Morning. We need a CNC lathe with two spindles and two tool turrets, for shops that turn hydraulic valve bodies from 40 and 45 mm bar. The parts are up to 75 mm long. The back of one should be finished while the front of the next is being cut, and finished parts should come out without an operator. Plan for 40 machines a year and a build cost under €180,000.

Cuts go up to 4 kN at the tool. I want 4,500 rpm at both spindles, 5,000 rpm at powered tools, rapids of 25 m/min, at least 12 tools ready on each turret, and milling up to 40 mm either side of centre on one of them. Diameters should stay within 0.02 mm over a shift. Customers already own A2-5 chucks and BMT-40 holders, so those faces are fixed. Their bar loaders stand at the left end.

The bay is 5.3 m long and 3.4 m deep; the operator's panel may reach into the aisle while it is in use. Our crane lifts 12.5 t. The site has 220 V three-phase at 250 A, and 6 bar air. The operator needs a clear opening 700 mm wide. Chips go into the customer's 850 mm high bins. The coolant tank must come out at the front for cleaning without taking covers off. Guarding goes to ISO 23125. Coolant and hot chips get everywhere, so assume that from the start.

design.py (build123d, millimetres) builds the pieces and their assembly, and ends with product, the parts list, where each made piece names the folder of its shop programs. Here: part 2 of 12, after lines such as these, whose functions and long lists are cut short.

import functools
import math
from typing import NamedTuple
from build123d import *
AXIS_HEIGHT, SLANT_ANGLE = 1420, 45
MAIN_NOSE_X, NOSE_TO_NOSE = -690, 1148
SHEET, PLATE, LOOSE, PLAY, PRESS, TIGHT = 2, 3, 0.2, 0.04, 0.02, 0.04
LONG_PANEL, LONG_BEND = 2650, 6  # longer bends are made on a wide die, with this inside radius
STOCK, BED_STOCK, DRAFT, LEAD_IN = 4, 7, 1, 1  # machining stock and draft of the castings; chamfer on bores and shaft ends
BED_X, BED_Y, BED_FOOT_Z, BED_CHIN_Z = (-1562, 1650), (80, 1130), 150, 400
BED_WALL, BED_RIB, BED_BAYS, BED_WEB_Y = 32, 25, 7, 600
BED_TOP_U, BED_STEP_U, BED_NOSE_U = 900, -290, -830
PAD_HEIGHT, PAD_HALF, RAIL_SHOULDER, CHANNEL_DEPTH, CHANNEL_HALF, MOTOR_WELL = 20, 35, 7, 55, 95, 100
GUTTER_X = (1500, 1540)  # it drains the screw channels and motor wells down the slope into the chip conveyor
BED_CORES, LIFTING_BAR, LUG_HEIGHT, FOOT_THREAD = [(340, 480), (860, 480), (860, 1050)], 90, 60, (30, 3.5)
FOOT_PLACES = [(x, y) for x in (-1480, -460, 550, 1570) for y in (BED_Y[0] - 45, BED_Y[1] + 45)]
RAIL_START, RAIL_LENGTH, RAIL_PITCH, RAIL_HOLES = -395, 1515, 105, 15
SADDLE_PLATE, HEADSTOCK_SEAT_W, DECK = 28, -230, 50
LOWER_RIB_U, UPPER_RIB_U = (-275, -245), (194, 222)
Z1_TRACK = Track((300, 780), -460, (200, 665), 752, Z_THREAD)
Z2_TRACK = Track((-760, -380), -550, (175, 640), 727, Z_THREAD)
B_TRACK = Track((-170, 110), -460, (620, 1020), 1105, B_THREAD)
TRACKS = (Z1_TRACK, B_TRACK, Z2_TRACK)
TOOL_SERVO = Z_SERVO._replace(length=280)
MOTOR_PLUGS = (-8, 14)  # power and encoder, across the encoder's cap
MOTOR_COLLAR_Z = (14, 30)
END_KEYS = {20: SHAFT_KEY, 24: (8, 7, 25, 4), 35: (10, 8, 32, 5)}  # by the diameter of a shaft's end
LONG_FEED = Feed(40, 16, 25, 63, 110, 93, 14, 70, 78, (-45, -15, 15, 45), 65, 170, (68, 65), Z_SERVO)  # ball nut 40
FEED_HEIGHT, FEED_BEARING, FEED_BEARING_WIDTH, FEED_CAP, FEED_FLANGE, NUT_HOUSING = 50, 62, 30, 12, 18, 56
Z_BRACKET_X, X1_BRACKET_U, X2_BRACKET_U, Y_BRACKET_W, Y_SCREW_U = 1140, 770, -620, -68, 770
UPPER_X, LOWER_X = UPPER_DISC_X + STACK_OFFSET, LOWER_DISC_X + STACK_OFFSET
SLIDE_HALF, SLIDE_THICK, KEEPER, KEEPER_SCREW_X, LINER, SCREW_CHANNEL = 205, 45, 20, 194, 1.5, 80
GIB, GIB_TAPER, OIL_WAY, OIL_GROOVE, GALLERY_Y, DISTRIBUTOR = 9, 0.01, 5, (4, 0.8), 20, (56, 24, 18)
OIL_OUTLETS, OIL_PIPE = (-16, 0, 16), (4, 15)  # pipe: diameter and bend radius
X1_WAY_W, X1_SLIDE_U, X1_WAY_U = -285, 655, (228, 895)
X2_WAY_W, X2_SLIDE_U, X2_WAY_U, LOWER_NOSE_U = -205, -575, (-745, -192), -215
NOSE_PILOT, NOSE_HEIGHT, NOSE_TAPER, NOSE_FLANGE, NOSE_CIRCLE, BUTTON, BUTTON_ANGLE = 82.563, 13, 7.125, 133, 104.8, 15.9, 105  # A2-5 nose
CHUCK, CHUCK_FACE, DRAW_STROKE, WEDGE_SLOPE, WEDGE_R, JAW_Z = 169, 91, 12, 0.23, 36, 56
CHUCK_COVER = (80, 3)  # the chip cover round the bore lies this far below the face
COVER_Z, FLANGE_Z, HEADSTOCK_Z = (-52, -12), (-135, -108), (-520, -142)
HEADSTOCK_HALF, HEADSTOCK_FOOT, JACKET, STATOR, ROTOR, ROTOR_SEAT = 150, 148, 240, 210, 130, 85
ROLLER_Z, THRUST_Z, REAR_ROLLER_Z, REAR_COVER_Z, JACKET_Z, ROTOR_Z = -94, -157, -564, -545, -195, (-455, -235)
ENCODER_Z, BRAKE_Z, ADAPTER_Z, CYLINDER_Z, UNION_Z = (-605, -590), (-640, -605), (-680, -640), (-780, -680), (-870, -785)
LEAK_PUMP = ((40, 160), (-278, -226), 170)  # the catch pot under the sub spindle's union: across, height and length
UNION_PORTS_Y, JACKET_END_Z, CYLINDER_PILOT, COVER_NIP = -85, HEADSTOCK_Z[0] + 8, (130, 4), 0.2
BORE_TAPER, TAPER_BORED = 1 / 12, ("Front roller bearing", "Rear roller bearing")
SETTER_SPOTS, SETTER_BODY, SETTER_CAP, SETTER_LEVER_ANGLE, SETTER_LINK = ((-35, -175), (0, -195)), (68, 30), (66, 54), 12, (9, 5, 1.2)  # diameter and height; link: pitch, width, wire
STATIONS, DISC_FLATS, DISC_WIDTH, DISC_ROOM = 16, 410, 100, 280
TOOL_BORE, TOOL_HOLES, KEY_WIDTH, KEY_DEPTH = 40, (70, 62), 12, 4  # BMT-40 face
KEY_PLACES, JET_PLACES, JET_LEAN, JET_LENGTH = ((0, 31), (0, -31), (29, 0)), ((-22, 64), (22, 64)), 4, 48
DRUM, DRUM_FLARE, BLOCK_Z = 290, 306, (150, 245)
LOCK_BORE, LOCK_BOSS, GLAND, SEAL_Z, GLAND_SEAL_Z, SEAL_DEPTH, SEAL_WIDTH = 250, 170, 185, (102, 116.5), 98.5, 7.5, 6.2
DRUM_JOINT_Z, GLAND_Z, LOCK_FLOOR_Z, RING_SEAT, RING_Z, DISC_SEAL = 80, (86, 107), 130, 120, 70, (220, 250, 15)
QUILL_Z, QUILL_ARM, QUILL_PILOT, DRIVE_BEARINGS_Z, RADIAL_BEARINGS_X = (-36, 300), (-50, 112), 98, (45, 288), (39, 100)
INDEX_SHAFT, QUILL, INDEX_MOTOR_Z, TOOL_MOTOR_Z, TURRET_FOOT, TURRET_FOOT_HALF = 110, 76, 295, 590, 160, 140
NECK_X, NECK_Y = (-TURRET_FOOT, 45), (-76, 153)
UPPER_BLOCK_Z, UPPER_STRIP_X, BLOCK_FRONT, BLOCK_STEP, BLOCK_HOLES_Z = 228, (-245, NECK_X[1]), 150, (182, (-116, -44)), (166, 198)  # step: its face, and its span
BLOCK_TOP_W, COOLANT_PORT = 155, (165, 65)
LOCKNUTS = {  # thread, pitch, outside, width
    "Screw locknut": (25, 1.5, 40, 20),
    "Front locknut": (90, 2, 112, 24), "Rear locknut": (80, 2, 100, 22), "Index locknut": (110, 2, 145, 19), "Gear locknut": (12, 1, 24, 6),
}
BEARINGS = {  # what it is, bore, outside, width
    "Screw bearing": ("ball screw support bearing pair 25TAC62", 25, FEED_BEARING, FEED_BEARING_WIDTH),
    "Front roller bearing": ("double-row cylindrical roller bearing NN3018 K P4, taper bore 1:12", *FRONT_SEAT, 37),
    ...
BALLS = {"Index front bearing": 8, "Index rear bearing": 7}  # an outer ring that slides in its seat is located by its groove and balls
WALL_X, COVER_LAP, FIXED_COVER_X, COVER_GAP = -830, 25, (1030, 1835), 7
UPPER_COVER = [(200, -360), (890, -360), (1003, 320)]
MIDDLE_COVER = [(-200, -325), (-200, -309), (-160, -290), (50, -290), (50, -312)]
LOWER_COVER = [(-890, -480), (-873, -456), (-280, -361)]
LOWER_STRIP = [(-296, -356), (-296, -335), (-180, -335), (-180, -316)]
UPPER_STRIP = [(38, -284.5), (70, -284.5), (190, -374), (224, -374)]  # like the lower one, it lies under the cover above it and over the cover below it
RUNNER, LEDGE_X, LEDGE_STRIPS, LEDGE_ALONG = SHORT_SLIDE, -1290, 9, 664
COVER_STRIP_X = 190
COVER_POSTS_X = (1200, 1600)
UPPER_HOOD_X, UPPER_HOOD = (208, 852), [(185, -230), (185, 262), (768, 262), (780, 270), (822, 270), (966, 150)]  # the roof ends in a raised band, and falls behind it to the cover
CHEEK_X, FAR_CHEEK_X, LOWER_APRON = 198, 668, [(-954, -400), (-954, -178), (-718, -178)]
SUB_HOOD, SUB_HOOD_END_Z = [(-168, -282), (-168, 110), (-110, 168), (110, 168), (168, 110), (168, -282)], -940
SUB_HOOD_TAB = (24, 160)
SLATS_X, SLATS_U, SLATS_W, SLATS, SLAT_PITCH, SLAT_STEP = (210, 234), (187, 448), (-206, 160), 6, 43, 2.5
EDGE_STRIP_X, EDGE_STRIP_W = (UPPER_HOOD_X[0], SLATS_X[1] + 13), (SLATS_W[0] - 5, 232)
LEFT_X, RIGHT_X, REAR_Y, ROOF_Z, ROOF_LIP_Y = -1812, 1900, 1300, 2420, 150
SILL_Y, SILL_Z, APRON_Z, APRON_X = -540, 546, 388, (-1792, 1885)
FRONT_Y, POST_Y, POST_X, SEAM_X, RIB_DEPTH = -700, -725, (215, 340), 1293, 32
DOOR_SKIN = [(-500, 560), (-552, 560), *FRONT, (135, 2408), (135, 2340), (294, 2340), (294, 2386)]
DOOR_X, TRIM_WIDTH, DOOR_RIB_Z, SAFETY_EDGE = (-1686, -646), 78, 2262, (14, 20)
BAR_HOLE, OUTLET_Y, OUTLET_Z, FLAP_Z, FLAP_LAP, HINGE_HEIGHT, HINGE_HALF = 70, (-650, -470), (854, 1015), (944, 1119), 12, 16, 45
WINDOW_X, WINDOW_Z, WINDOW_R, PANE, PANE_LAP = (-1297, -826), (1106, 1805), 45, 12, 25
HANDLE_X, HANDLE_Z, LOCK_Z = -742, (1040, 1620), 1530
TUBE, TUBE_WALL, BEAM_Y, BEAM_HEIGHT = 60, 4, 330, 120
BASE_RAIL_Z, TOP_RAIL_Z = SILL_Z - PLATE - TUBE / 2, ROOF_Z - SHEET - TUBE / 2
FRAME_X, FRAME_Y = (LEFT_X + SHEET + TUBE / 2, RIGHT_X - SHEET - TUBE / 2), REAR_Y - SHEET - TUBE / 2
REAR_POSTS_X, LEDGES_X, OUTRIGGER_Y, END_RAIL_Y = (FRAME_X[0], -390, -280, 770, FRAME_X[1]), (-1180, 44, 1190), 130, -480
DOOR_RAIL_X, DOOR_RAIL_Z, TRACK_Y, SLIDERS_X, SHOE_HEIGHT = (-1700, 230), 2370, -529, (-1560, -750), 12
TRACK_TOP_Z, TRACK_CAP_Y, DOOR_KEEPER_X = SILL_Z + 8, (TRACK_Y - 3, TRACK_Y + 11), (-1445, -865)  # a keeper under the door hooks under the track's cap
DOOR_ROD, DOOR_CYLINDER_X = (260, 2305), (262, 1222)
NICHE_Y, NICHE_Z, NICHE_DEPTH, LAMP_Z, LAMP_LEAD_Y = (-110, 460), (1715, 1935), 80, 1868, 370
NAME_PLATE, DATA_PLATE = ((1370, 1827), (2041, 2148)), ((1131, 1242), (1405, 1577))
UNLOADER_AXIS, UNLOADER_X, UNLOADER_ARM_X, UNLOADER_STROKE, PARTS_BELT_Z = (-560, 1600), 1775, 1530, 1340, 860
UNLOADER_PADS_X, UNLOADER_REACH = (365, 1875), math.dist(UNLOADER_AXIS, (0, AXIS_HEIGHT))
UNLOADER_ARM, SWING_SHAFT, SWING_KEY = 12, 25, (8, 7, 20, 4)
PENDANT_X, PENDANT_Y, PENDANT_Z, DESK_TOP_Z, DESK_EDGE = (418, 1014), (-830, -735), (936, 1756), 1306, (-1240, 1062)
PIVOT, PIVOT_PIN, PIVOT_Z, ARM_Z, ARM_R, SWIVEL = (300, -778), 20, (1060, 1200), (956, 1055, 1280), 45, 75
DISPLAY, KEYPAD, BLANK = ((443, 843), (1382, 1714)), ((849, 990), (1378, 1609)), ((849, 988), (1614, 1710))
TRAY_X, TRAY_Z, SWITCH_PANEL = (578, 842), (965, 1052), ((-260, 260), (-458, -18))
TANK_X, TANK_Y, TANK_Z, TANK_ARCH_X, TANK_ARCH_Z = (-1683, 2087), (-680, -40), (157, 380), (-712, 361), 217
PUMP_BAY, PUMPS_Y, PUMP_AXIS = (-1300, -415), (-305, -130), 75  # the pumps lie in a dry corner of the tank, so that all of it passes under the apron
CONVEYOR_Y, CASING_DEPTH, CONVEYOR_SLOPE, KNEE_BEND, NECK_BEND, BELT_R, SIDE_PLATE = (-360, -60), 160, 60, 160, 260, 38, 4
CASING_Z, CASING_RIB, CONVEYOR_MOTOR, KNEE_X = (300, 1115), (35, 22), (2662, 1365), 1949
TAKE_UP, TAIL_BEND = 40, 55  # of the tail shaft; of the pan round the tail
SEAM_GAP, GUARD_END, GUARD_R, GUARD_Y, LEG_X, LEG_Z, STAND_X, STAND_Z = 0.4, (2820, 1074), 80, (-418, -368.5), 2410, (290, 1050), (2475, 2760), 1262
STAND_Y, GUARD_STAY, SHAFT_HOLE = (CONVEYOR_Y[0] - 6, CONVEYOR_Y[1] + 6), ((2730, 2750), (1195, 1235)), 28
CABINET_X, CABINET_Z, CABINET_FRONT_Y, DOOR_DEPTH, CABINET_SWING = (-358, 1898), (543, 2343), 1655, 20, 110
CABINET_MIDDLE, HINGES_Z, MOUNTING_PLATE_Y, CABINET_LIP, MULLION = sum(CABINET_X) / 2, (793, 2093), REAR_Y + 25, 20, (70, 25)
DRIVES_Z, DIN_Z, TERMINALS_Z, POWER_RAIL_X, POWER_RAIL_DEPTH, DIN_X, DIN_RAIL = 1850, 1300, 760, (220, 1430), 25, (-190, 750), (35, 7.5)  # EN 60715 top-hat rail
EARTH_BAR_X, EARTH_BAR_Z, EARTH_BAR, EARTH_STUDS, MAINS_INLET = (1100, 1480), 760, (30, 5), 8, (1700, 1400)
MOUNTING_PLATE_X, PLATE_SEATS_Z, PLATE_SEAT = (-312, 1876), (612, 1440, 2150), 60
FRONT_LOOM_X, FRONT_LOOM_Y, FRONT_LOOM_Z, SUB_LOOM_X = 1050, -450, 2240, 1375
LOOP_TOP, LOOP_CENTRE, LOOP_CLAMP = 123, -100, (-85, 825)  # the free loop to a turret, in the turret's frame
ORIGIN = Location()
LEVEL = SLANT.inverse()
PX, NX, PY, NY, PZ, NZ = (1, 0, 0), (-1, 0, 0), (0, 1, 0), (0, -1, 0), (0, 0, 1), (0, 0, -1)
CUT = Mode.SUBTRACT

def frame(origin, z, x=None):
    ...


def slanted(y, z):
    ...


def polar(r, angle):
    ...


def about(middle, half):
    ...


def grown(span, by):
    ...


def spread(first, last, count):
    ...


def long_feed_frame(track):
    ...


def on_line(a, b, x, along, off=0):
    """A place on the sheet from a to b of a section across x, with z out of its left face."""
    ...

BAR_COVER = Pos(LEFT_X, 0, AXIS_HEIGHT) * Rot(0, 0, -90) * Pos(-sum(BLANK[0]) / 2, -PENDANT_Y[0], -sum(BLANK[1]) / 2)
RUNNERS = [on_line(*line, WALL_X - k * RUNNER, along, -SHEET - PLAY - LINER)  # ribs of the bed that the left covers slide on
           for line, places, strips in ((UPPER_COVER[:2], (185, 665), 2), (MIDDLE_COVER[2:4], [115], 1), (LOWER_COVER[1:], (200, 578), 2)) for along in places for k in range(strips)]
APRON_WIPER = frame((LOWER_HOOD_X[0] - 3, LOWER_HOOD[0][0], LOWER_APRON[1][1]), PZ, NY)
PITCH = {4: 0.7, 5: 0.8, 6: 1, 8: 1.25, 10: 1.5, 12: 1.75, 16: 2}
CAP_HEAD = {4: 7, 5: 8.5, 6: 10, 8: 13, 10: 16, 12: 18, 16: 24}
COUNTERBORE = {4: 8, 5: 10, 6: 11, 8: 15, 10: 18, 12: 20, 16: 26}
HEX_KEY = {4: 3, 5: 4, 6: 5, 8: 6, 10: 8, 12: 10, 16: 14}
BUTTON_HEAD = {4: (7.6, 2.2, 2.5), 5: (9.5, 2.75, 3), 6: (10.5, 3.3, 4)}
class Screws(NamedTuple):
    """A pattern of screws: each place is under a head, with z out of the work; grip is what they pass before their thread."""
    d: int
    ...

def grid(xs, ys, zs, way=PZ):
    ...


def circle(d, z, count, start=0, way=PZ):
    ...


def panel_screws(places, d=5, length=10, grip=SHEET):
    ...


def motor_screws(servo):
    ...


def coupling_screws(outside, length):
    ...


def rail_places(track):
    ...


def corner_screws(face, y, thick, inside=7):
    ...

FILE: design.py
JACKET_SCREWS = Screws(6, 45, JACKET_END_Z - REAR_COVER_Z, circle((JACKET + STATOR) / 2, REAR_COVER_Z, 4, 0, NZ))
CHUCK_SCREWS = Screws(10, 95, 80, circle(NOSE_CIRCLE, 80, 3, 45) + circle(NOSE_CIRCLE, 80, 3, 75), 11)
NOSE_HOLES = CHUCK_SCREWS._replace(places=circle(NOSE_CIRCLE, CHUCK_SCREWS.grip, 12, BUTTON_ANGLE)[1:])
CHUCK_COVER_SCREWS = Screws(4, 5, 2, circle(66, CHUCK_FACE - CHUCK_COVER[1] - 4, 3, 60))
JAW_SCREWS = Screws(10, 30, 7, grid((52, 72), [0], [CHUCK_FACE + 11]), 40)
CYLINDER_SCREWS = Screws(10, 45, 30, circle(170, CYLINDER_Z[1] - 30, 6, 0, NZ))
CALIPER_SCREWS = Screws(8, 100, 87, grid((-22, 22), [134], [REAR_COVER_Z - 87], NZ), 10)
SENSOR_SCREWS = Screws(6, 20, 10, grid([95], (-10, 10), [REAR_COVER_Z - 10], NZ), 50)
STAY_SCREWS = panel_screws(grid((-12, 12), [-112], [REAR_COVER_Z - PLATE], NZ), 6, 12, PLATE)
UNION_SCREWS = panel_screws(grid([0], [-135], [-830], NY), 6, 12, PLATE)
WALL_SCREWS = Screws(8, 16, SHEET, circle(294, HEADSTOCK_Z[1] + SHEET, 4, 45))
SETTER_PLACES = [Pos(*spot, HEADSTOCK_Z[1] + SHEET) * Rot(0, 0, turn) for spot, turn in zip(SETTER_SPOTS, (-SLANT_ANGLE, SLANT_ANGLE))]  # under the main and the sub spindle, with -y plumb
SETTER_SCREWS = Screws(6, 20, 8 + SHEET, circle(36, 8, 4, 45))  # under the cap
TURRET_SCREWS = Screws(16, 55, 30, grid([30 - TURRET_FOOT], (-115, 115), (325, 435, 545), PX))
DRUM_CIRCLE, DISC_CIRCLE, GUIDE_PIN = 270, 165, (10, 24)
DRUM_SCREWS = Screws(8, 100, 82, circle(DRUM_CIRCLE, BLOCK_Z[0] - 82, 10, 0, NZ), 16)
DISC_SCREWS = Screws(10, 40, 27.5, circle(DISC_CIRCLE, RING_Z - 27.5, 6, 30, NZ), 10.5)
# two dowels in each joint from the tool disc to the housing; z points out of the piece that they are pressed into
DISC_DOWELS, TURNING_RING_DOWELS = circle(DISC_CIRCLE, DISC_WIDTH / 2, 2, 60, NZ), circle(DISC_CIRCLE, RING_Z, 2)
FIXED_RING_DOWELS, DRUM_DOWELS = circle(DRUM_CIRCLE, DRUM_JOINT_Z, 2, 162, NZ), circle(DRUM_CIRCLE, BLOCK_Z[0], 2, 162)
DISC_COVER_SCREWS = Screws(6, 20, 3, circle(305, -DISC_WIDTH / 2 - 3, 4, 11.25, NZ), 7)
QUILL_SCREW = Screws(8, 16, 6, grid([QUILL / 2 + 6], [0], [282], PX), 3)
BLOCKING_SCREWS = panel_screws(circle(80, QUILL_Z[0] - 5, 2, 90, NZ), 6, 12, 5)
HOLDER_SCREWS = Screws(8, 40, 26, grid(about(0, TOOL_HOLES[0] / 2), about(0, TOOL_HOLES[1] / 2), [26]))
KEY_SCREWS = Screws(4, 12, KEY_DEPTH, [Pos(*place) for place in KEY_PLACES])
UPPER_STRIP_SCREWS = Screws(6, 20, PLATE, grid(spread(UPPER_STRIP_X[0] + 20, UPPER_STRIP_X[1] - 12, 4), [-BLOCK_TOP_W - PLATE], [(UPPER_BLOCK_Z + BLOCK_Z[1]) / 2], NY))
LOWER_STRIP_SCREWS = Screws(6, 20, PLATE, grid(spread(-146, 28, 4), [NECK_Y[1] + PLATE], [BLOCK_Z[1] + 10], PY) + grid([NECK_X[0] - PLATE], spread(0, 120, 3), [BLOCK_Z[1] + 10], NX))
UPPER_LEFT_SCREWS = panel_screws(grid((80, 135), (275, 540, 805), [UPPER_COVER[0][1]]), 6, 12)
COVER_STRIP_SCREWS = panel_screws([on_line(*UPPER_COVER[1:], COVER_STRIP_X, s, SHEET) for s in spread(120, 520, 3)])
UPPER_RIGHT_SCREWS = panel_screws(grid([650], (300, 540, 780), [UPPER_COVER[0][1]]), 6, 12)
LOWER_LEFT_SCREWS = panel_screws([on_line(*LOWER_COVER[1:], x, s) for x in (55, 110) for s in (115, 500)], 6, 12)
LOWER_RIGHT_SCREWS = panel_screws([on_line(*LOWER_COVER[1:], 598, s) for s in (115, 310, 500)], 6, 12)
MIDDLE_SCREWS = panel_screws(grid((575, 930), (-80, 10), [MIDDLE_COVER[2][1]]), 6, 12)
UPPER_FIXED_SCREWS = panel_screws(grid(COVER_POSTS_X, Z1_TRACK.rails_u, [UPPER_COVER[0][1] - COVER_GAP]), 6, 12)
MIDDLE_FIXED_SCREWS = panel_screws(grid(COVER_POSTS_X, [-141], [MIDDLE_COVER[2][1] - COVER_GAP]), 6, 12)
LOWER_FIXED_SCREWS = panel_screws([on_line(*LOWER_COVER[1:], x, s, -COVER_GAP) for x in COVER_POSTS_X for s in (100, 480)], 6, 12)
LOWER_GUIDE_SCREWS = panel_screws(grid(spread(-780, 1600, 4), [sum(LOWER_RIB_U) / 2], [LOWER_STRIP[1][1]]), 6, 12)
UPPER_GUIDE_SCREWS = panel_screws(grid(spread(-780, 1600, 3), [sum(UPPER_RIB_U) / 2], [UPPER_STRIP[-1][1]]), 6, 12)
SKIRT_SCREWS = panel_screws(grid([UPPER_HOOD_X[0] + SHEET], (290, 560, 860), [-335], NX))
UPPER_HOOD_SCREWS = panel_screws(grid(spread(250, 810, 5), [UPPER_HOOD[0][0]], [-220], NY))
SLAT_BAR_SCREWS = panel_screws(grid([UPPER_X - SLIDE_HALF - SHEET], (480, 500), [-262], NX), 6, 12)
SLAT_FRAME_SCREWS = panel_screws(grid([SLATS_X[1] + 6], [UPPER_HOOD[0][0] - SHEET], spread(*grown(EDGE_STRIP_W, -8), 4), NY), 5, 10, 2 * SHEET)
LOWER_APRON_SCREWS = panel_screws(grid([CHEEK_X], (-680, -540, -360), [-290], NX))
X2_COVER_SCREWS = panel_screws(grid(about(LOWER_X, 124), [X2_WAY_U[1] + SHEET], [-255], PY), 6, 12)
COVER_LEDGE_Z = 2372
COVER_LEDGE_SCREWS = panel_screws(grid(spread(LEDGE_X + 90, LEDGE_X + LEDGE_STRIPS * RUNNER - 90, 5), [BEAM_Y + TUBE + PLATE], [COVER_LEDGE_Z], PY), 6, 12, PLATE)
LEAK_PUMP_SCREWS = Screws(5, 10, PLATE, grid(grown(LEAK_PUMP[0], 9)[:1], grown(LEAK_PUMP[1], -10), [SUB_HOOD_END_Z + PLATE]))
SUB_END_SCREWS = panel_screws(grid(about(0, SUB_HOOD[-1][0] - SUB_HOOD_TAB[0] + 8), [0], [SUB_HOOD_END_Z - SHEET], NZ))
LEDGE_Z = BASE_RAIL_Z - TUBE / 2
LEDGE_SCREWS = Screws(12, 40, TUBE_WALL, grid(LEDGES_X, [FRAME_Y], [LEDGE_Z + TUBE_WALL]) + grid(grown(BED_X, 50), [OUTRIGGER_Y], [LEDGE_Z + TUBE_WALL]), TUBE)
APRON_SCREWS = panel_screws(grid(FRAME_X, (-468, -450), [SILL_Z]), 6, 12, PLATE)
ROOF_SCREWS = panel_screws(grid(spread(-1700, 1790, 4), (BEAM_Y + TUBE / 2, FRAME_Y), [ROOF_Z]), 6, 12)
REAR_SCREWS = panel_screws(grid(REAR_POSTS_X[:2], [REAR_Y], (640, 1420, 2200), PY), 6, 12)
END_SCREWS = [panel_screws(grid([x], (-400, 1180), [BASE_RAIL_Z], way) + grid([x], (450, 1200), [TOP_RAIL_Z], way) + grid([x], [FRAME_Y], [1500], way), 6, 12)
              for x, way in ((LEFT_X, NX), (RIGHT_X, PX))]
HATCH_SCREWS = panel_screws(grid((-335, 335), (-400, 400), [SHEET]))
BAR_COVER_SCREWS = corner_screws(BLANK, PENDANT_Y[0], SHEET).at(BAR_COVER)
HINGE_SWITCH_SCREWS = Screws(5, 16, 10, grid([10 - HINGE_HEIGHT], [32], (-32, 32), PX), 6)
FLAP_SCREWS = Screws(5, 10, 8, grid([10 - HINGE_HEIGHT], [-34], (-32, 32), PX), 6)
LEFT_SILL_SCREWS = panel_screws(grid((-1650, -1280, -900), [-459], [SILL_Z + SHEET]))
LEFT_TOP_SCREWS = panel_screws(grid((-1730, -1320, -910), [BEAM_Y - SHEET], [2320], NY))
RIGHT_SILL_SCREWS = [panel_screws(grid(xs, [-518], [SILL_Z + SHEET])) for xs in ((420, 815, 1210), (1370, 1760))]
RIGHT_TOP_SCREWS = [panel_screws(grid(xs, [ROOF_LIP_Y - SHEET], [2405], NY)) for xs in ((420, 815, 1210), (1370, 1760))]
DOOR_RAIL_SCREWS = panel_screws(grid(spread(*grown(DOOR_RAIL_X, -45), 6), [BEAM_Y - PLATE], [DOOR_RAIL_Z], NY), 6, 12, PLATE)
SLIDER_SCREWS = panel_screws(grid((-35, 35), [DOOR_SKIN[-1][0]], [DOOR_RAIL_Z], NY), 6, 12)
SHOE_SCREWS = panel_screws(grid((-20, 20), [TRACK_Y + 20], [DOOR_SKIN[0][1] + SHEET]))
DOOR_KEEPER_SCREWS = panel_screws(grid(spread(*grown(DOOR_KEEPER_X, -25), 5), [TRACK_Y + 20], [DOOR_SKIN[0][1] + SHEET]), 6, 12)
WINDOW_SCREWS = panel_screws(grid(grown(WINDOW_X, PANE_LAP + 11), [FRONT_Y + 2 * SHEET + PANE], spread(*WINDOW_Z, 3), PY))
HANDLE_SCREWS = Screws(8, 16, SHEET, grid([HANDLE_X], [FRONT_Y + SHEET], HANDLE_Z, PY))
HANDLE_END_SCREW = HANDLE_SCREWS._replace(places=grid([0], [SHEET], [0], PY))
DOOR_CYLINDER_SCREWS = Screws(6, 20, 6, grid(grown(DOOR_CYLINDER_X, -15), [BEAM_Y - 6], [2345], NY))
LOCK_SCREWS = panel_screws(grid([POST_X[0]], [-710], about(LOCK_Z, 40), NX), grip=PLATE)
TONGUE_SCREWS = panel_screws(grid([DOOR_X[1] - PLATE - 5], [-683], about(LOCK_Z, 18), NX), grip=5)
LAMP_SCREWS = panel_screws(grid([WALL_X - NICHE_DEPTH - SHEET], (80, 410), [LAMP_Z], NX))
NAME_PLATE_SCREWS = panel_screws(grid(spread(*grown(NAME_PLATE[0], -10), 3), [FRONT_Y - SHEET], grown(NAME_PLATE[1], -10), NY))
SPARE_PLATE_SCREWS = panel_screws(grid([NAME_PLATE[0][0] - 36], [FRONT_Y], (2047, 2112), NY), grip=0)
TOWER_SCREWS = panel_screws(grid((-22, 22), [0], [5]), grip=5)
UNLOADER_SCREWS = Screws(8, 30, 15, grid(UNLOADER_PADS_X, [FRONT_Y + RIB_DEPTH + 15], about(UNLOADER_AXIS[1], 13), PY), 25)
ACTUATOR_SCREWS = Screws(6, 45, 35, grid(about(UNLOADER_X, 45), [-575], about(UNLOADER_AXIS[1], 28), PY), 45)
GRIPPER_SCREWS = Screws(6, 20, UNLOADER_ARM, grid([-UNLOADER_ARM], (-12, 12), [UNLOADER_REACH], NX))
PARTS_BELT_SCREWS = panel_screws(grid((1500, 1820), [UNLOADER_AXIS[0]], [PARTS_BELT_Z - PLATE], NZ), 6, 12, PLATE)
ARM_SCREWS = Screws(8, 16, PLATE, grid([PENDANT_X[0] + PLATE], about(PIVOT[1], 33), grown(ARM_Z[:2], -13), PX))
PENDANT_BACK_SCREWS = panel_screws(grid(grown(PENDANT_X, -40), [PENDANT_Y[1] + SHEET], grown(PENDANT_Z, -18), PY))
SWITCH_PANEL_SCREWS = panel_screws(grid(grown(SWITCH_PANEL[0], -7), grown(SWITCH_PANEL[1], -7), [PLATE]), grip=PLATE)
GRAB_SCREWS = panel_screws(grid([(PENDANT_X[1] - PENDANT_X[0]) / 2 - PLATE], (-470, -290), [-45], NX), 6, 12, PLATE)
HANDWHEEL_SCREWS = panel_screws(grid([PENDANT_X[1] - PLATE], [-785], (1440, 1650), NX), 5, 10, PLATE)
PUMP_SCREWS = Screws(8, 30, 16, grid([-145], (-60, 60), [16]))
PUMP_OUTLET, PUMP_PLUG = (-305, 0, 165), (-290, -78, PUMP_AXIS)
PUMP_PLACES = [Pos(PUMP_BAY[0] - PLATE - 16, y, TANK_Z[0] + PLATE) for y in PUMPS_Y]
STOP_BOX_SCREWS = Screws(4, 10, 4, grid([0], about(0, 41), [4]))
FLANGE_UNIT_SCREWS = Screws(8, 16, 11, grid([0], (-45, 45), [11]))
GEARMOTOR_SCREWS = Screws(8, 30, 12, [Pos(x, y, STAND_Z + 12) for x in about(CONVEYOR_MOTOR[0], 83) for y in (-335, -255)])
GUARD_SCREWS = Screws(6, 20, 6, grid([sum(GUARD_STAY[0]) / 2], [CONVEYOR_Y[0]], grown(GUARD_STAY[1], -11), PY))
GUARD_BACK_SCREWS = panel_screws(grid([2712], [STAND_Y[0] - SHEET], (1175, 1235), NY))
CABINET_SCREWS = Screws(10, 40, SHEET, grid(REAR_POSTS_X[2:], [REAR_Y], (575, 2312), PY))
MOUNTING_PLATE_SCREWS = Screws(10, 40, PLATE + SHEET, grid([x - 12 for x in REAR_POSTS_X[2:]], [REAR_Y + PLATE], PLATE_SEATS_Z, PY))
MULLION_SCREWS = panel_screws(grid([CABINET_MIDDLE], [CABINET_FRONT_Y + PLATE], grown(CABINET_Z, -12), PY), grip=PLATE)
GLAND_SCREWS = panel_screws(grid((-42, 42), (-42, 42), [5]), 6, 12, 5)
COOLER_SCREWS = panel_screws(grid((400, 720), [-SHEET], (-380, 380), NY), 6, 12)
HINGE_SCREWS = Screws(5, 12, 8, grid([0], [-52], (-20, 0, 20), PX))
UNIT_SCREWS = Screws(8, 16, 5, grid((-280, 280), [0], [5]))
SERVICE_SCREWS = Screws(5, 10, PLATE, grid((-90, 90), [90], [PLATE]))
MOTOR_EYE = Screws(8, 12, 0, grid([TOOL_SERVO.square / 2], [0], [LOOP_CLAMP[1] - TOOL_MOTOR_Z], PX))
TAKE_UP_SCREW = Screws(12, 70, 28, grid([103], [0], [12.5], PX))
TAKE_UP_BOLTS = Screws(6, 26, 22, grid((-20 - TAKE_UP, 60), (-52.5, 52.5), [22]))
POWER_RAIL_SCREWS = Screws(6, 12, PLATE, grid(grown(POWER_RAIL_X, -150), [MOUNTING_PLATE_Y + PLATE], about(DRIVES_Z, 225), PY))
DIN_SCREWS = panel_screws(grid(grown(DIN_X, -15), [MOUNTING_PLATE_Y + 1], [DIN_Z], PY), 5, 10, 1)
EARTH_BAR_SCREWS = Screws(8, 12, EARTH_BAR[1], grid(grown(EARTH_BAR_X, -15), [MOUNTING_PLATE_Y + EARTH_BAR[1]], [EARTH_BAR_Z], PY))
TOW_ARM_SCREWS = Screws(10, 40, 8, grid((540, 600), [X1_WAY_U[1] + 8], [-389], PY))
HANGER_SCREWS = Screws(8, 16, 4, grid(about(SUB_LOOM_X, 55), [BEAM_Y + TUBE / 2], [ROOF_Z - SHEET - BEAM_HEIGHT - 4], NZ))
TROUGH_STAND_SCREWS = Screws(8, 16, 6, grid([FRAME_X[1] - 14], (-240, 20), [BASE_RAIL_Z + TUBE / 2 + 6]))
TOW_BRACKET_SCREWS = panel_screws(grid(about(UNLOADER_X - 35, 10), [-578], [UNLOADER_AXIS[1] + 40 + PLATE]), 5, 10, PLATE)
WIPERS, WIPER_START = {"Upper wiper": (618, 7), "Middle wiper": (92, 2)}, 6  # length and screws; the short ones are butted in a row
WIPER_STEP = Pos(0, WIPERS["Middle wiper"][0])
WALL_WIPERS = [*[("Upper wiper", on_line(*line, WALL_X, along)) for line, along in ((LOWER_COVER[1:], -49), (UPPER_COVER[:2], 26), (UPPER_COVER[1:], 0))],
               *[("Middle wiper", on_line(*MIDDLE_COVER[2:4], WALL_X, 0) * WIPER_STEP ** k) for k in range(2)],
               ("Middle wiper", on_line(*LOWER_STRIP[1:3], WALL_X, -6)), ("Middle wiper", on_line(*UPPER_STRIP[1:3], WALL_X, 21))]
APRON_WIPERS = [APRON_WIPER * WIPER_STEP ** k for k in range(5)]


def wiper_screws(name):
    length, count = WIPERS[name]
    return panel_screws(grid([6], spread(WIPER_START + 24, WIPER_START + length - 24, count), [24], PX), grip=6)


# ---------------------------------------------------------------- features, used inside BuildPart
def block(x, y, z, mode=Mode.ADD, at=ORIGIN):
    """A box between the two values of each span."""
    with Locations(*[place * Pos(sum(x) / 2, sum(y) / 2, sum(z) / 2) for place in (at if isinstance(at, (list, tuple)) else [at])]):
        Box(abs(x[1] - x[0]), abs(y[1] - y[0]), abs(z[1] - z[0]), mode=mode)


def section_plane(axis, span):
    """The plane at the start of a span. Its coordinates are (y, z) across X, (x, z) across Y and (x, y) across Z."""
    return {"X": Plane.YZ.offset(min(span)), "Y": Plane.XZ.offset(-max(span)), "Z": Plane.XY.offset(min(span))}[axis]


def pull(sketch, axis, span, mode=Mode.ADD, at=ORIGIN):
    """Extrudes a sketch over a span of an axis."""
    plane = Plane(at * section_plane(axis, span).location)
    extrude(plane * sketch, abs(span[1] - span[0]), dir=plane.z_dir, mode=mode)


def rod(d, axis, span, centres=((0, 0),), mode=Mode.ADD, at=ORIGIN):
    with BuildSketch() as section:
        with Locations(*centres):
            Circle(d / 2)
    pull(section.sketch, axis, span, mode, at)


def outline(corners, radius=0):
    """A polygon with rounded corners; a corner's third value is its own radius."""
    with BuildSketch() as section:
        Polygon(*[c[:2] for c in corners], align=None)
        radii = [c[2] if len(c) > 2 else radius for c in corners]
        for r in sorted(set(radii) - {0}):
            fillet([section.vertices().sort_by_distance((*c[:2], 0))[0] for c, own in zip(corners, radii) if own == r], r)
    return section.sketch


def prism(corners, axis, span, mode=Mode.ADD, radius=0, at=ORIGIN):
    pull(outline(corners, radius), axis, span, mode, at)


def oblong(a, b):
    return [(a[0], b[0]), (a[1], b[0]), (a[1], b[1]), (a[0], b[1])]


def mirrored(half):
    return [*half, *[(-x, *rest) for x, *rest in reversed(half)]]


def hexagon(flats):
    return [polar(flats / math.sqrt(3), 60 * k) for k in range(6)]


def turned(profile, mode=Mode.ADD, at=ORIGIN):
    """Revolves (diameter, z) corners about z."""
    with BuildPart(mode=Mode.PRIVATE) as body:
        revolve(Plane.XZ * outline([(d / 2, *rest) for d, *rest in profile]), Axis.Z)
    add([place * body.part for place in (at if isinstance(at, (list, tuple)) else [at])], mode=mode)


def stepped(start, *steps, mode=Mode.ADD, at=ORIGIN):
    """A shaft or bore from z = start, in steps of (diameter, z at its end)."""
    profile = [(0, start)]
    for d, z in steps:
        profile += [(d, profile[-1][1]), (d, z)]
    turned([*profile, (0, profile[-1][1])], mode, at)


def inset(line, by):
    """The parallel of an open line, to its right."""
    normals = [Vector(b[1] - a[1], a[0] - b[0]).normalized() for a, b in zip(line, line[1:])]
    shifts = [(m + n) * (by / (1 + m.dot(n))) for m, n in zip([normals[0], *normals], [*normals, normals[-1]])]
    return [(p[0] + s.X, p[1] + s.Y) for p, s in zip(line, shifts)]


def bent(line, by, radius):
    """That parallel with its corner radii, where those of the line are radius[0] at left turns and radius[1] at right turns."""
    left = [(b[0] - a[0]) * (c[1] - b[1]) > (b[1] - a[1]) * (c[0] - b[0]) for a, b, c in zip(line, line[1:], line[2:])]
    return [(*p, r) for p, r in zip(inset(line, by), [0, *[radius[0] + by if turn else radius[1] - by for turn in left], 0])]


def folded(line, axis, span, thick=SHEET, radius=0):
    """Sheet folded along a line, lying to its right, with an inside radius of one thickness unless the bends are long or a radius is given."""
    inside = radius or (LONG_BEND if span[1] - span[0] > LONG_PANEL else thick)
    prism([*bent(line, 0, (inside, inside + thick)), *reversed(bent(line, thick, (inside, inside + thick)))], axis, span)


def drill(*patterns, mode=CUT):
    """Clearance holes, counterbored where the heads are sunk."""
    for s in patterns:
        stepped(-s.grip, (s.clearance, 0), *([(COUNTERBORE[s.d], s.sunk)] if s.sunk else []), mode=mode, at=s.places)


def tap(*patterns, mode=CUT):
    """Tapped holes: the thread runs two pitches past the screw, and the drill two more."""
    for s in patterns:
        core, end = s.d - PITCH[s.d], -s.length - 2 * PITCH[s.d]
        floor = end - 2 * PITCH[s.d]
        turned([(0, 1 - s.grip), (s.d, 1 - s.grip), (s.d, end), (core, end), (core, floor), (0, floor - 0.3 * core)], mode, s.places)


def own_screws(screws):  # the screws that a bought unit comes with are one piece with it
    stepped(-screws.length, (screws.d, 0), (CAP_HEAD[screws.d], screws.d), at=screws.places)


def own_socket_screws(screws):
    screw = (make_cap_screw if screws.head == "Cap" else make_button_screw)(screws.d, screws.length)
    add([place * screw for place in screws.places])


def broken(corners, edge):
    """(diameter, z) corners with each square outside edge chamfered."""
    spots = [Vector(d / 2, z) for d, z in corners]
    sense = sum(a.cross(b).Z for a, b in zip(spots, spots[1:] + spots[:1]))
    section = []
    for a, b, c in zip(spots[-1:] + spots, spots, spots[1:] + spots[:1]):
        size = round(min(edge, 0.4 * (b - a).length, 0.4 * (c - b).length), 1)
        outside = size > 0.15 and (b - a).cross(c - b).Z * sense > 0 and abs((b - a).dot(c - b)) < 1e-6
        section += [b + (other - b).normalized() * size for other in (a, c)] if outside else [b]
    return [(2 * p.X, p.Y) for p in section]


def sleeve(start, outside, inside=(), edge=LEAD_IN):
    """The chamfered section of a turned piece from z = start. A step is (diameter, z at its end), or (diameter, z, diameter at its end) for a cone."""
    def side(steps):
        corners = []
        for d, z, *cone in steps:
            corners += [(d, corners[-1][1] if corners else start), (cone[0] if cone else d, z)]
        return list(dict.fromkeys(corners))

    corners = broken(side(outside) + side(inside or [(-10, outside[-1][1])])[::-1], edge)
    return corners if inside else [(0, start), *[c for c in corners if c[0] > 0], (0, outside[-1][1])]


def blend(radius, where=lambda middle: True):
    """Fillets the inside corners of a casting."""
    fillet([edge for edge in edges() if where(edge.position_at(0.5)) and edge.is_interior], radius)

def slot(width, length, at=(0, 0)):
    """Corners of a keyway with round ends, long in its second coordinate."""
    return [(*c, width / 2 - 0.01) for c in oblong(about(at[0], width / 2), about(at[1], length / 2))]


# ---------------------------------------------------------------- machined features: a piece lists them once, for its model and for its program
class Flat(NamedTuple):
    """A milled face: the box goes, and the face that it leaves looks along way."""
    x: tuple
    y: tuple
    z: tuple
    way: tuple
    at: Location = ORIGIN

    def room(self):
        block(self.x, self.y, self.z, at=self.at)


class Pocket(NamedTuple):
    """An outline milled along an axis, from span[0] down to its floor at span[1]."""
    corners: list
    axis: str
    span: tuple
    radius: float = 0
    at: Location = ORIGIN
    islands: tuple = ()

    def room(self):
        with BuildSketch() as section:
            add(outline(self.corners, self.radius))
            for island in self.islands:
                add(outline(island), mode=CUT)
        pull(section.sketch, self.axis, self.span, at=self.at)


class Run(NamedTuple):
    """One section milled from end to end."""
    corners: list
    axis: str
    span: tuple
    at: Location = ORIGIN

    def room(self):
        prism(self.corners, self.axis, self.span, at=self.at)


class Spigot(NamedTuple):
    """A round boss of that height on a face milled out to reach; z of at points out of the face."""
    at: Location
    d: float
    height: float
    reach: float

    def room(self):
        turned(oblong((self.d, self.reach), (0, self.height)), at=self.at)


class Bore(NamedTuple):
    """Seats in line, as (diameter, depth), behind a lead-in; z of at points out of the work."""
    at: Location
    steps: list
    lead_in: float = LEAD_IN

    def room(self):
        d = self.steps[0][0]
        stepped(0, *[(seat, -depth) for seat, depth in self.steps], at=self.at)
        if self.lead_in:
            turned([(0, 0), (d + 2 * self.lead_in, 0), (d, -self.lead_in), (0, -self.lead_in)], at=self.at)


class Port(NamedTuple):
    d: float
    pitch: float
    depth: float

    @property
    def core(self):
        return round(self.d - self.pitch, 1)


G_QUARTER, OIL_PORT, PLUG_PORT, STEM_PORT, EYE_BOLT = Port(13.16, 1.337, 13), Port(8, 1, 8), Port(8, PITCH[8], 10), Port(10, 1, 9), Port(16, 2, 27)


class Socket(NamedTuple):
    """A threaded boss for welding on, tapped from the start of its span and relieved behind the thread."""
    outside: float
    span: tuple
    port: Port

    @property
    def section(self):
        (start, end), thread_end = self.span, self.span[0] + self.port.depth
        relief = [(self.port.d + 2, end), (self.port.d + 2, thread_end + 0.6)] if thread_end < end else []
        return [*sleeve(start, [(self.outside, end)])[1:-1], *relief, (self.port.d, thread_end), (self.port.d, start)]


VALVE_SOCKET = Socket(20, (-SHEET - 12, -SHEET), STEM_PORT._replace(depth=12))
TANK_SOCKET = Socket(40, (0, 16), Port(26.44, 1.814, 16))  # G3/4


class Drilling(NamedTuple):
    """A drilled passage, with a tapped port at its mouth if it has one; z of at points out of the work."""
    at: Location
    d: float
    depth: float
    port: Port = None

    @property
    def drills(self):
        return [*([(self.port.core, self.port.depth + 2 * self.port.pitch)] if self.port and self.port.core > self.d else []), (self.d, self.depth)]

    def room(self):
        for d, depth in self.drills:
            turned([(0, 0), (d, 0), (d, -depth), (0, -depth - 0.3 * d)], at=self.at)
        if self.port:
            rod(self.port.d, "Z", (-self.port.depth, 0), at=self.at)


class Drilled(NamedTuple):
    screws: Screws

    def room(self):
        drill(self.screws, mode=Mode.ADD)


class Tapped(NamedTuple):
    """The threads of a pattern of screws: blind, or through a wall of that thickness."""
    screws: Screws
    through: float = 0

    def room(self):
        if self.through:
            stepped(-self.screws.grip - self.through, (self.screws.d, -self.screws.grip), at=self.screws.places)
        else:
            tap(self.screws, mode=Mode.ADD)


class Groove(NamedTuple):
    """A turned groove from the diameter at its mouth to that of its root."""
    mouth: float
    root: float
    span: tuple

    def room(self):
        turned(oblong((self.mouth + math.copysign(1, self.mouth - self.root), self.root), self.span))


class Thread(NamedTuple):
    """An outside thread from its free end to its relief."""
    d: float
    pitch: float
    span: tuple

    @property
    def relief(self):
        return Groove(self.d, self.d - 1.5 * self.pitch, (self.span[1], self.span[1] + math.copysign(2 * self.pitch, self.span[1] - self.span[0])))


def cut_away(*features):
    rooms = []
    for feature in features:
        with BuildPart(mode=Mode.PRIVATE) as room:
            feature.room()
        rooms += room.solids()
    add(rooms, mode=CUT)


def tapped_hole(at, port):
    return Drilling(at, port.core, port.depth + 2 * port.pitch, port)


def dowel_seats(places):
    return [Bore(place, [(GUIDE_PIN[0] - PRESS, GUIDE_PIN[1] / 2)], 0) for place in places]


def dowel_holes(places, depth=GUIDE_PIN[1] / 2 + 2):
    """In the mating piece, a push fit."""
    return [Bore(place * Rot(180, 0, 0), [(GUIDE_PIN[0] + PRESS, depth)], 0) for place in places]


def passage(start, end, d, port=None, at=ORIGIN, clear=0):
    """A drilling from one point to another; on a slanted face it begins clear of the first."""
    way = (Vector(start) - Vector(end)).normalized()
    return Drilling(at * frame(Vector(start) + way * clear, tuple(way)), d, math.dist(start, end) + clear, port)


def spot_face(hole, d, clear):
    """A flat start for a passage that begins so far clear of a slanted face."""
    return Bore(hole.at, [(d, 2 * clear)], 0)


def ring(outside, bore, span):
    with BuildPart() as piece:
        rod(outside, "Z", span)
        rod(bore, "Z", span, mode=CUT)
    return piece.part


def flat(corners, axis, span, *drilled, radius=0, tapped=()):
    with BuildPart() as piece:
        prism(corners, axis, span, radius=radius)
        drill(*drilled)
        tap(*tapped)
    return piece.part


def sheet(line, axis, span, *drilled, thick=SHEET, tapped=()):
    with BuildPart() as piece:
        folded(line, axis, span, thick)
        drill(*drilled)
        tap(*tapped)
    return piece.part


# ================================================================ standard parts
def make_cap_screw(d, length):
    with BuildPart() as screw:
        stepped(-length, (d, 0), (CAP_HEAD[d], d))
        prism(hexagon(HEX_KEY[d]), "Z", (0.45 * d, d), CUT)
    return screw.part


def make_button_screw(d, length):
    head, height, key = BUTTON_HEAD[d]
    with BuildPart() as screw:
        turned([(0, -length), (d, -length), (d, 0), (head, 0), (head, 0.15 * height), (0.8 * head, 0.6 * height), (0.48 * head, height), (0, height)])
        prism(hexagon(key), "Z", (0.35 * height, height), CUT)
    return screw.part


def ball_row(bearing, play=0.0, mode=Mode.ADD):  # the balls are one band with the inner ring
    _, bore, outside, width = BEARINGS[bearing]
    if bearing in BALLS:
        middle, ball = (bore + outside) / 2, BALLS[bearing]
        turned(oblong((middle - 1, middle + ball + 2 * play), about(width / 2, ball / 2 + play)), mode)


def make_inner_ring(bearing):
    _, bore, outside, width = BEARINGS[bearing]
    race = (bore + outside) / 2 - PLAY
    with BuildPart() as inner:
        turned([(bore, 0), (race, 0), (race, width), (bore + width * BORE_TAPER * (bearing in TAPER_BORED), width)])
        ball_row(bearing)
    return inner.part


def make_outer_ring(bearing):
    _, bore, outside, width = BEARINGS[bearing]
    with BuildPart() as outer:
        turned(oblong(((bore + outside) / 2 + PLAY, outside), (0, width)))
        ball_row(bearing, PLAY, CUT)
    return outer.part


def make_locknut(name):
    bore, _, outside, width = LOCKNUTS[name]
    face = outside * 7 / 8
    with BuildPart() as nut:
        turned([(bore, 0), (face, 0), (outside, 1), (outside, width - 1), (face, width), (bore, width)])
        if name == "Rear locknut":  # its rim is a gap seal, so it is turned by holes in its face
            rod(5, "Z", (0, 6), [polar((bore + outside) / 4, 45 + 90 * k) for k in range(4)], CUT)
        else:
            block(about(outside / 2, 2.5), (-3, 3), (0, width), CUT, [Rot(0, 0, 45 + 90 * k) for k in range(4)])
    return nut.part


def make_piston_seal(outside):
    """Its lips stand 0.6 into the groove's floor and into the face that it runs on."""
    half, bore, lip = SEAL_WIDTH / 2, outside - 2 * SEAL_DEPTH, 1.2
    with BuildPart() as seal:
        turned([(bore + lip, -half), (outside - lip, -half), (outside + lip, 0), (outside - lip, half), (bore + lip, half), (bore - lip, 0)])
    return seal.part


def make_motor_case(servo):
    """Flange face on z = 0, shaft toward -z."""
    half = servo.square / 2
    with BuildPart() as case:
        prism(oblong((-half, half), (-half, half)), "Z", (0, 14), radius=10)
        prism(mirrored([(0.35 * half, -half), (half, -0.35 * half), (half, 0.35 * half), (0.35 * half, half)]), "Z", (14, servo.length - 30))
        rod(0.75 * servo.square, "Z", (servo.length - 30, servo.length))
        block((0, half - 8), (-24, 24), (servo.length - 30, servo.length))
        rod(19, "X", (half - 8, half), [(y, servo.length - 15) for y in MOTOR_PLUGS])
        rod(servo.spigot, "Z", (-servo.spigot_height, 0))
        rod(servo.shaft + 2 * PLAY, "Z", (-servo.spigot_height, 100), mode=CUT)
        rod(servo.shaft + 7, "Z", grown(MOTOR_COLLAR_Z, PLAY), mode=CUT)
        drill(motor_screws(servo))
        if servo is TOOL_SERVO:
            tap(MOTOR_EYE)
    return case.part


def make_motor_shaft(servo):
    with BuildPart() as shaft:
        rod(servo.shaft, "Z", (-servo.shaft_length, 100 - PLAY))
        rod(servo.shaft + 6, "Z", MOTOR_COLLAR_Z)
        own_key(servo.shaft, -servo.shaft_length, 1)
    return shaft.part


def key_place(key, shaft, z):
    """The floor of a keyway on the +x side of a shaft."""
    return frame((shaft / 2 - key[3], 0, z), PX, PY)


def keyway(key, shaft, z, turn=ORIGIN):
    return Pocket(slot(key[0], key[2]), "Z", (key[3] + 1, 0), at=turn * key_place(key, shaft, z))


def hub_keyway(key, bore, span, play=PLAY):
    return Run(oblong((0, bore / 2 + key[1] - key[3] + 0.3), about(0, (key[0] + play) / 2)), "Z", span)


def make_key(key):
    return flat(slot(key[0], key[2]), "Z", (0, key[1]))


def end_keyway(shaft, end, inward):
    """The keyway of a shaft that ends at that z."""
    return keyway(END_KEYS[shaft], shaft, end + inward * (3 + END_KEYS[shaft][2] / 2))


def own_key(shaft, end, inward, key=None):  # the key that a bought shaft comes with is one piece with it
    key = key or END_KEYS[shaft]
    add(keyway(key, shaft, end + inward * (3 + key[2] / 2)).at * make_key(key))


def make_o_ring(bore, cord):
    with BuildPart() as seal:
        Torus((bore + cord) / 2, cord / 2)
    return seal.part


def make_shaft_seal(shaft, seat, width):
    """Its rubber case stands 0.1 into the seat, and its lip 0.4 into the shaft."""
    with BuildPart() as seal:
        turned([(seat + 0.2, 0), (seat + 0.2, width), (shaft + 4, width), (shaft - 0.8, 4), (shaft + 4, 2), (shaft + 10, width - 3), (seat - 6, width - 3), (seat - 6, 0)])
    return seal.part


def make_end_cap(seat, width):
    with BuildPart() as cap:
        turned([(0, 0), (seat + 0.2, 0), (seat + 0.2, width), (seat - 4, width), (seat - 4, 2), (0, 2)])
    return cap.part


def make_dowel(d, length):
    with BuildPart() as pin:
        turned(sleeve(0, [(d, length)]))
    return pin.part


def make_set_screw(d, length):
    with BuildPart() as screw:
        turned(sleeve(-length, [(d, 0)], edge=0.6))
        prism(hexagon(d / 2), "Z", (-d / 2, 0), CUT)
    return screw.part


def make_oil_distributor():
    """A block of metering pistons on a hollow bolt: three outlets in each long side, the inlet in one end and the way on in the other."""
    length, width, height = DISTRIBUTOR
    with BuildPart() as distributor:
        prism(oblong(about(0, length / 2), about(0, width / 2)), "Z", (0, height), radius=2)
        rod(STEM_PORT.d, "Z", (2 - STEM_PORT.depth, 0))
        rod(8, "Y", about(0, width / 2 + 6), [(x, height / 2) for x in OIL_OUTLETS])
        rod(10, "X", about(0, length / 2 + 6), [(0, height / 2)])
    return distributor.part


def make_coupling(outside, length, first, second):
    """A disc coupling with a slit and keyed clamping hub for each shaft."""
    with BuildPart() as coupling:
        stepped(0, (outside, 22), (outside - 12, 32), (outside, length))
        stepped(0, (first, 27), (second, length), mode=CUT)
        cut_away(*[hub_keyway(END_KEYS[bore], bore, span, LOOSE) for bore, span in ((first, (0, 27)), (second, (27, length)))])
        for hub in ((0, 22), (32, length)):
            block((-outside / 2, 0), (-1, 1), hub, CUT)
        drill(coupling_screws(outside, length))
        own_screws(coupling_screws(outside, length))
    return coupling.part


def make_levelling_foot(thread, pad, pad_height, height, seat):
    with BuildPart() as foot:
        turned([(0, 0), (pad, 0), (pad, 0.6 * pad_height), (0.5 * pad, pad_height), (thread, pad_height), (thread, height), (0, height)])
        prism(hexagon(1.5 * thread), "Z", (pad_height, pad_height + 0.6 * thread))
        prism(hexagon(1.5 * thread), "Z", (seat - 0.8 * thread, seat))  # its lock nut
    return foot.part


def make_nut(d, flats, height):
    with BuildPart() as nut:
        prism(hexagon(flats), "Z", (0, height))
        rod(d, "Z", (0, height), mode=CUT)
    return nut.part


# ================================================================ bed, guides and slides, in the slant's frame
def bed_section():
    def face(track):
        top, floor = track.foot_w - PAD_HEIGHT, track.foot_w - CHANNEL_DEPTH
        low, high = about(track.middle_u, CHANNEL_HALF)
        return [(high + 10, top), (high, floor), (low, floor), (low - 10, top)]

    upper, lower = Z1_TRACK.foot_w - PAD_HEIGHT, Z2_TRACK.foot_w - PAD_HEIGHT
    shoulder = (BED_TOP_U, BED_TOP_U - BED_Y[1] / math.cos(math.radians(SLANT_ANGLE)))
    return [slanted(BED_Y[0], BED_FOOT_Z), slanted(BED_Y[1], BED_FOOT_Z), shoulder, (BED_TOP_U, upper), *face(Z1_TRACK), *face(B_TRACK),
            (BED_STEP_U, upper), (BED_STEP_U, lower), *face(Z2_TRACK), (BED_NOSE_U, lower), slanted(-154, BED_CHIN_Z), slanted(BED_Y[0], BED_CHIN_Z)]


PEDESTAL_X, GUIDE_RIBS_X = (MAIN_NOSE_X - 540, WALL_X - 6), (WALL_X - 16, BED_X[1])
GUIDE_RIBS = ((LOWER_RIB_U, LOWER_STRIP[1][1] - SHEET), (UPPER_RIB_U, UPPER_STRIP[-1][1] - SHEET))
COVER_POSTS = (UPPER_FIXED_SCREWS, MIDDLE_FIXED_SCREWS, LOWER_FIXED_SCREWS)
LEDGES = [(about(x, 40), (BED_Y[1] - 5, FRAME_Y + 25)) for x in LEDGES_X] + [(about(x, 45), about(OUTRIGGER_Y, 40)) for x in grown(BED_X, 40)]


WELL_X = Z_BRACKET_X + LONG_FEED.motor_z - FEED_FLANGE - 10
GUTTERS = (((BED_STEP_U - 15, Z1_TRACK.middle_u), Z1_TRACK.foot_w), ((BED_NOSE_U - 15, Z2_TRACK.middle_u), Z2_TRACK.foot_w))


def feed_seats(track):
    return (-5, LONG_FEED.motor_z - FEED_FLANGE), (-track.thread - FEED_BEARING_WIDTH - 5, FEED_CAP + 5 - track.thread)


@functools.cache
def bed_casting():
    pitch = (BED_X[1] - BED_X[0] - 2 * BED_WALL + BED_RIB) / BED_BAYS
    bays = [(BED_X[0] + BED_WALL + k * pitch, BED_X[0] + BED_WALL + (k + 1) * pitch - BED_RIB) for k in range(BED_BAYS)]
    section, ground, deck = bed_section(), B_TRACK.foot_w - 25, HEADSTOCK_SEAT_W + BED_STOCK
    cored = [*section[:-5], (BED_NOSE_U - 8, Z2_TRACK.foot_w - CHANNEL_DEPTH), section[-1]]
    with BuildPart() as bed:
        prism([(u, w, 0 if abs(abs(u - B_TRACK.middle_u) - CHANNEL_HALF - 10) < 1 else 10) for u, w in section], "X", BED_X)
        with BuildSketch(mode=Mode.PRIVATE) as room:
            add(outline(inset([cored[-1], *cored, cored[0]], -BED_WALL)[1:-1]))
            add(outline([slanted(y, z) for y, z in oblong(about(BED_WEB_Y, BED_RIB / 2), (0, AXIS_HEIGHT))]), mode=CUT)
            fillet(room.vertices(), 12)
        for bay in bays:
            pull(room.sketch, "X", bay, CUT)
        # the wall follows each motor's well and the gutter down into the last bay
        for track in TRACKS:
            floor = track.foot_w - MOTOR_WELL
            prism(oblong(about(track.middle_u, CHANNEL_HALF + BED_RIB), (floor - BED_RIB, track.foot_w - CHANNEL_DEPTH - 5)), "X", (WELL_X - BED_RIB, BED_X[1]), radius=12)
        for (low, high), top in GUTTERS:
            block(grown(GUTTER_X, BED_RIB), (max(low, BED_NOSE_U + 80), high), (top - MOTOR_WELL - BED_RIB, top - CHANNEL_DEPTH - 5))
        for track in TRACKS:
            block((WELL_X + BED_STOCK, BED_X[1]), about(track.middle_u, CHANNEL_HALF - BED_STOCK), (track.foot_w - MOTOR_WELL + BED_STOCK, track.foot_w), CUT)
        for across, top in GUTTERS:
            block(GUTTER_X, across, (top - MOTOR_WELL, top), CUT)
        # core openings: through the ribs, the back and the floor; holes for two lifting bars
        rod(220, "X", BED_X, BED_CORES, CUT, LEVEL)
        rod(240, "Y", (BED_Y[1] - BED_WALL - 5, BED_Y[1]), [(sum(bay) / 2, z) for bay in bays for z in (760, 1250)], CUT, LEVEL)
        rod(220, "Z", (BED_FOOT_Z, BED_FOOT_Z + BED_WALL + 5), [(sum(bay) / 2, BED_CORES[0][0]) for bay in bays], CUT, LEVEL)
        rod(LIFTING_BAR, "Y", BED_Y, [(sum(bay) / 2, 290) for bay in (bays[1], bays[-2])], CUT, LEVEL)
        # rail pads, each reference rail with a shoulder, and seats for the screws' supports
        for track, posts in zip(TRACKS, COVER_POSTS):
            for place, top in zip(rail_places(track), (RAIL_SHOULDER + BED_STOCK, BED_STOCK)):
                prism(oblong((-10, RAIL_LENGTH + 10), about(0, PAD_HALF)), "Z", (-PAD_HEIGHT - 5, top), radius=10, at=place)
            for seat in feed_seats(track):
                block(about(0, CHANNEL_HALF + 5), (-FEED_HEIGHT - 5, BED_STOCK - FEED_HEIGHT), seat, at=long_feed_frame(track))
            for place in posts.places:
                rod(30, "Z", (track.foot_w - 35 - place.position.Z, BED_STOCK - SHEET), at=place)
        for across, top in GUIDE_RIBS:
            block(GUIDE_RIBS_X, across, (ground, top + BED_STOCK))
        for place in RUNNERS:
            track = min(TRACKS, key=lambda each: abs(each.middle_u - place.position.Y))
            root = track.foot_w - 10 - (CHANNEL_DEPTH if abs(track.middle_u - place.position.Y) < CHANNEL_HALF + 30 else PAD_HEIGHT)
            block((0, RUNNER), about(0, BED_RIB / 2), (root - place.position.Z, BED_STOCK), at=place)
        # the headstock's pedestal bridges the sliding middle cover
        prism([(LOWER_RIB_U[0], ground, 0), (LOWER_RIB_U[0], deck), (UPPER_RIB_U[0], deck), (UPPER_RIB_U[0], ground, 0), (UPPER_RIB_U[0] - 110, ground, 0),
               (UPPER_RIB_U[0] - 110, HEADSTOCK_SEAT_W - DECK), (-215, HEADSTOCK_SEAT_W - DECK), (-215, ground, 0)], "X", PEDESTAL_X, radius=12)
        for x, y in FOOT_PLACES:
            out = math.copysign(50, y - BED_WEB_Y)
            prism([(x - 70, y - 1.3 * out, 0), (x + 70, y - 1.3 * out, 0), (x + 70, y + out), (x - 70, y + out)], "Z", (BED_FOOT_Z, BED_FOOT_Z + LUG_HEIGHT + BED_STOCK), radius=30, at=LEVEL)
        for x, y in LEDGES:
            block(x, y, (LEDGE_Z - 50, LEDGE_Z + BED_STOCK), at=LEVEL)
    return bed.part
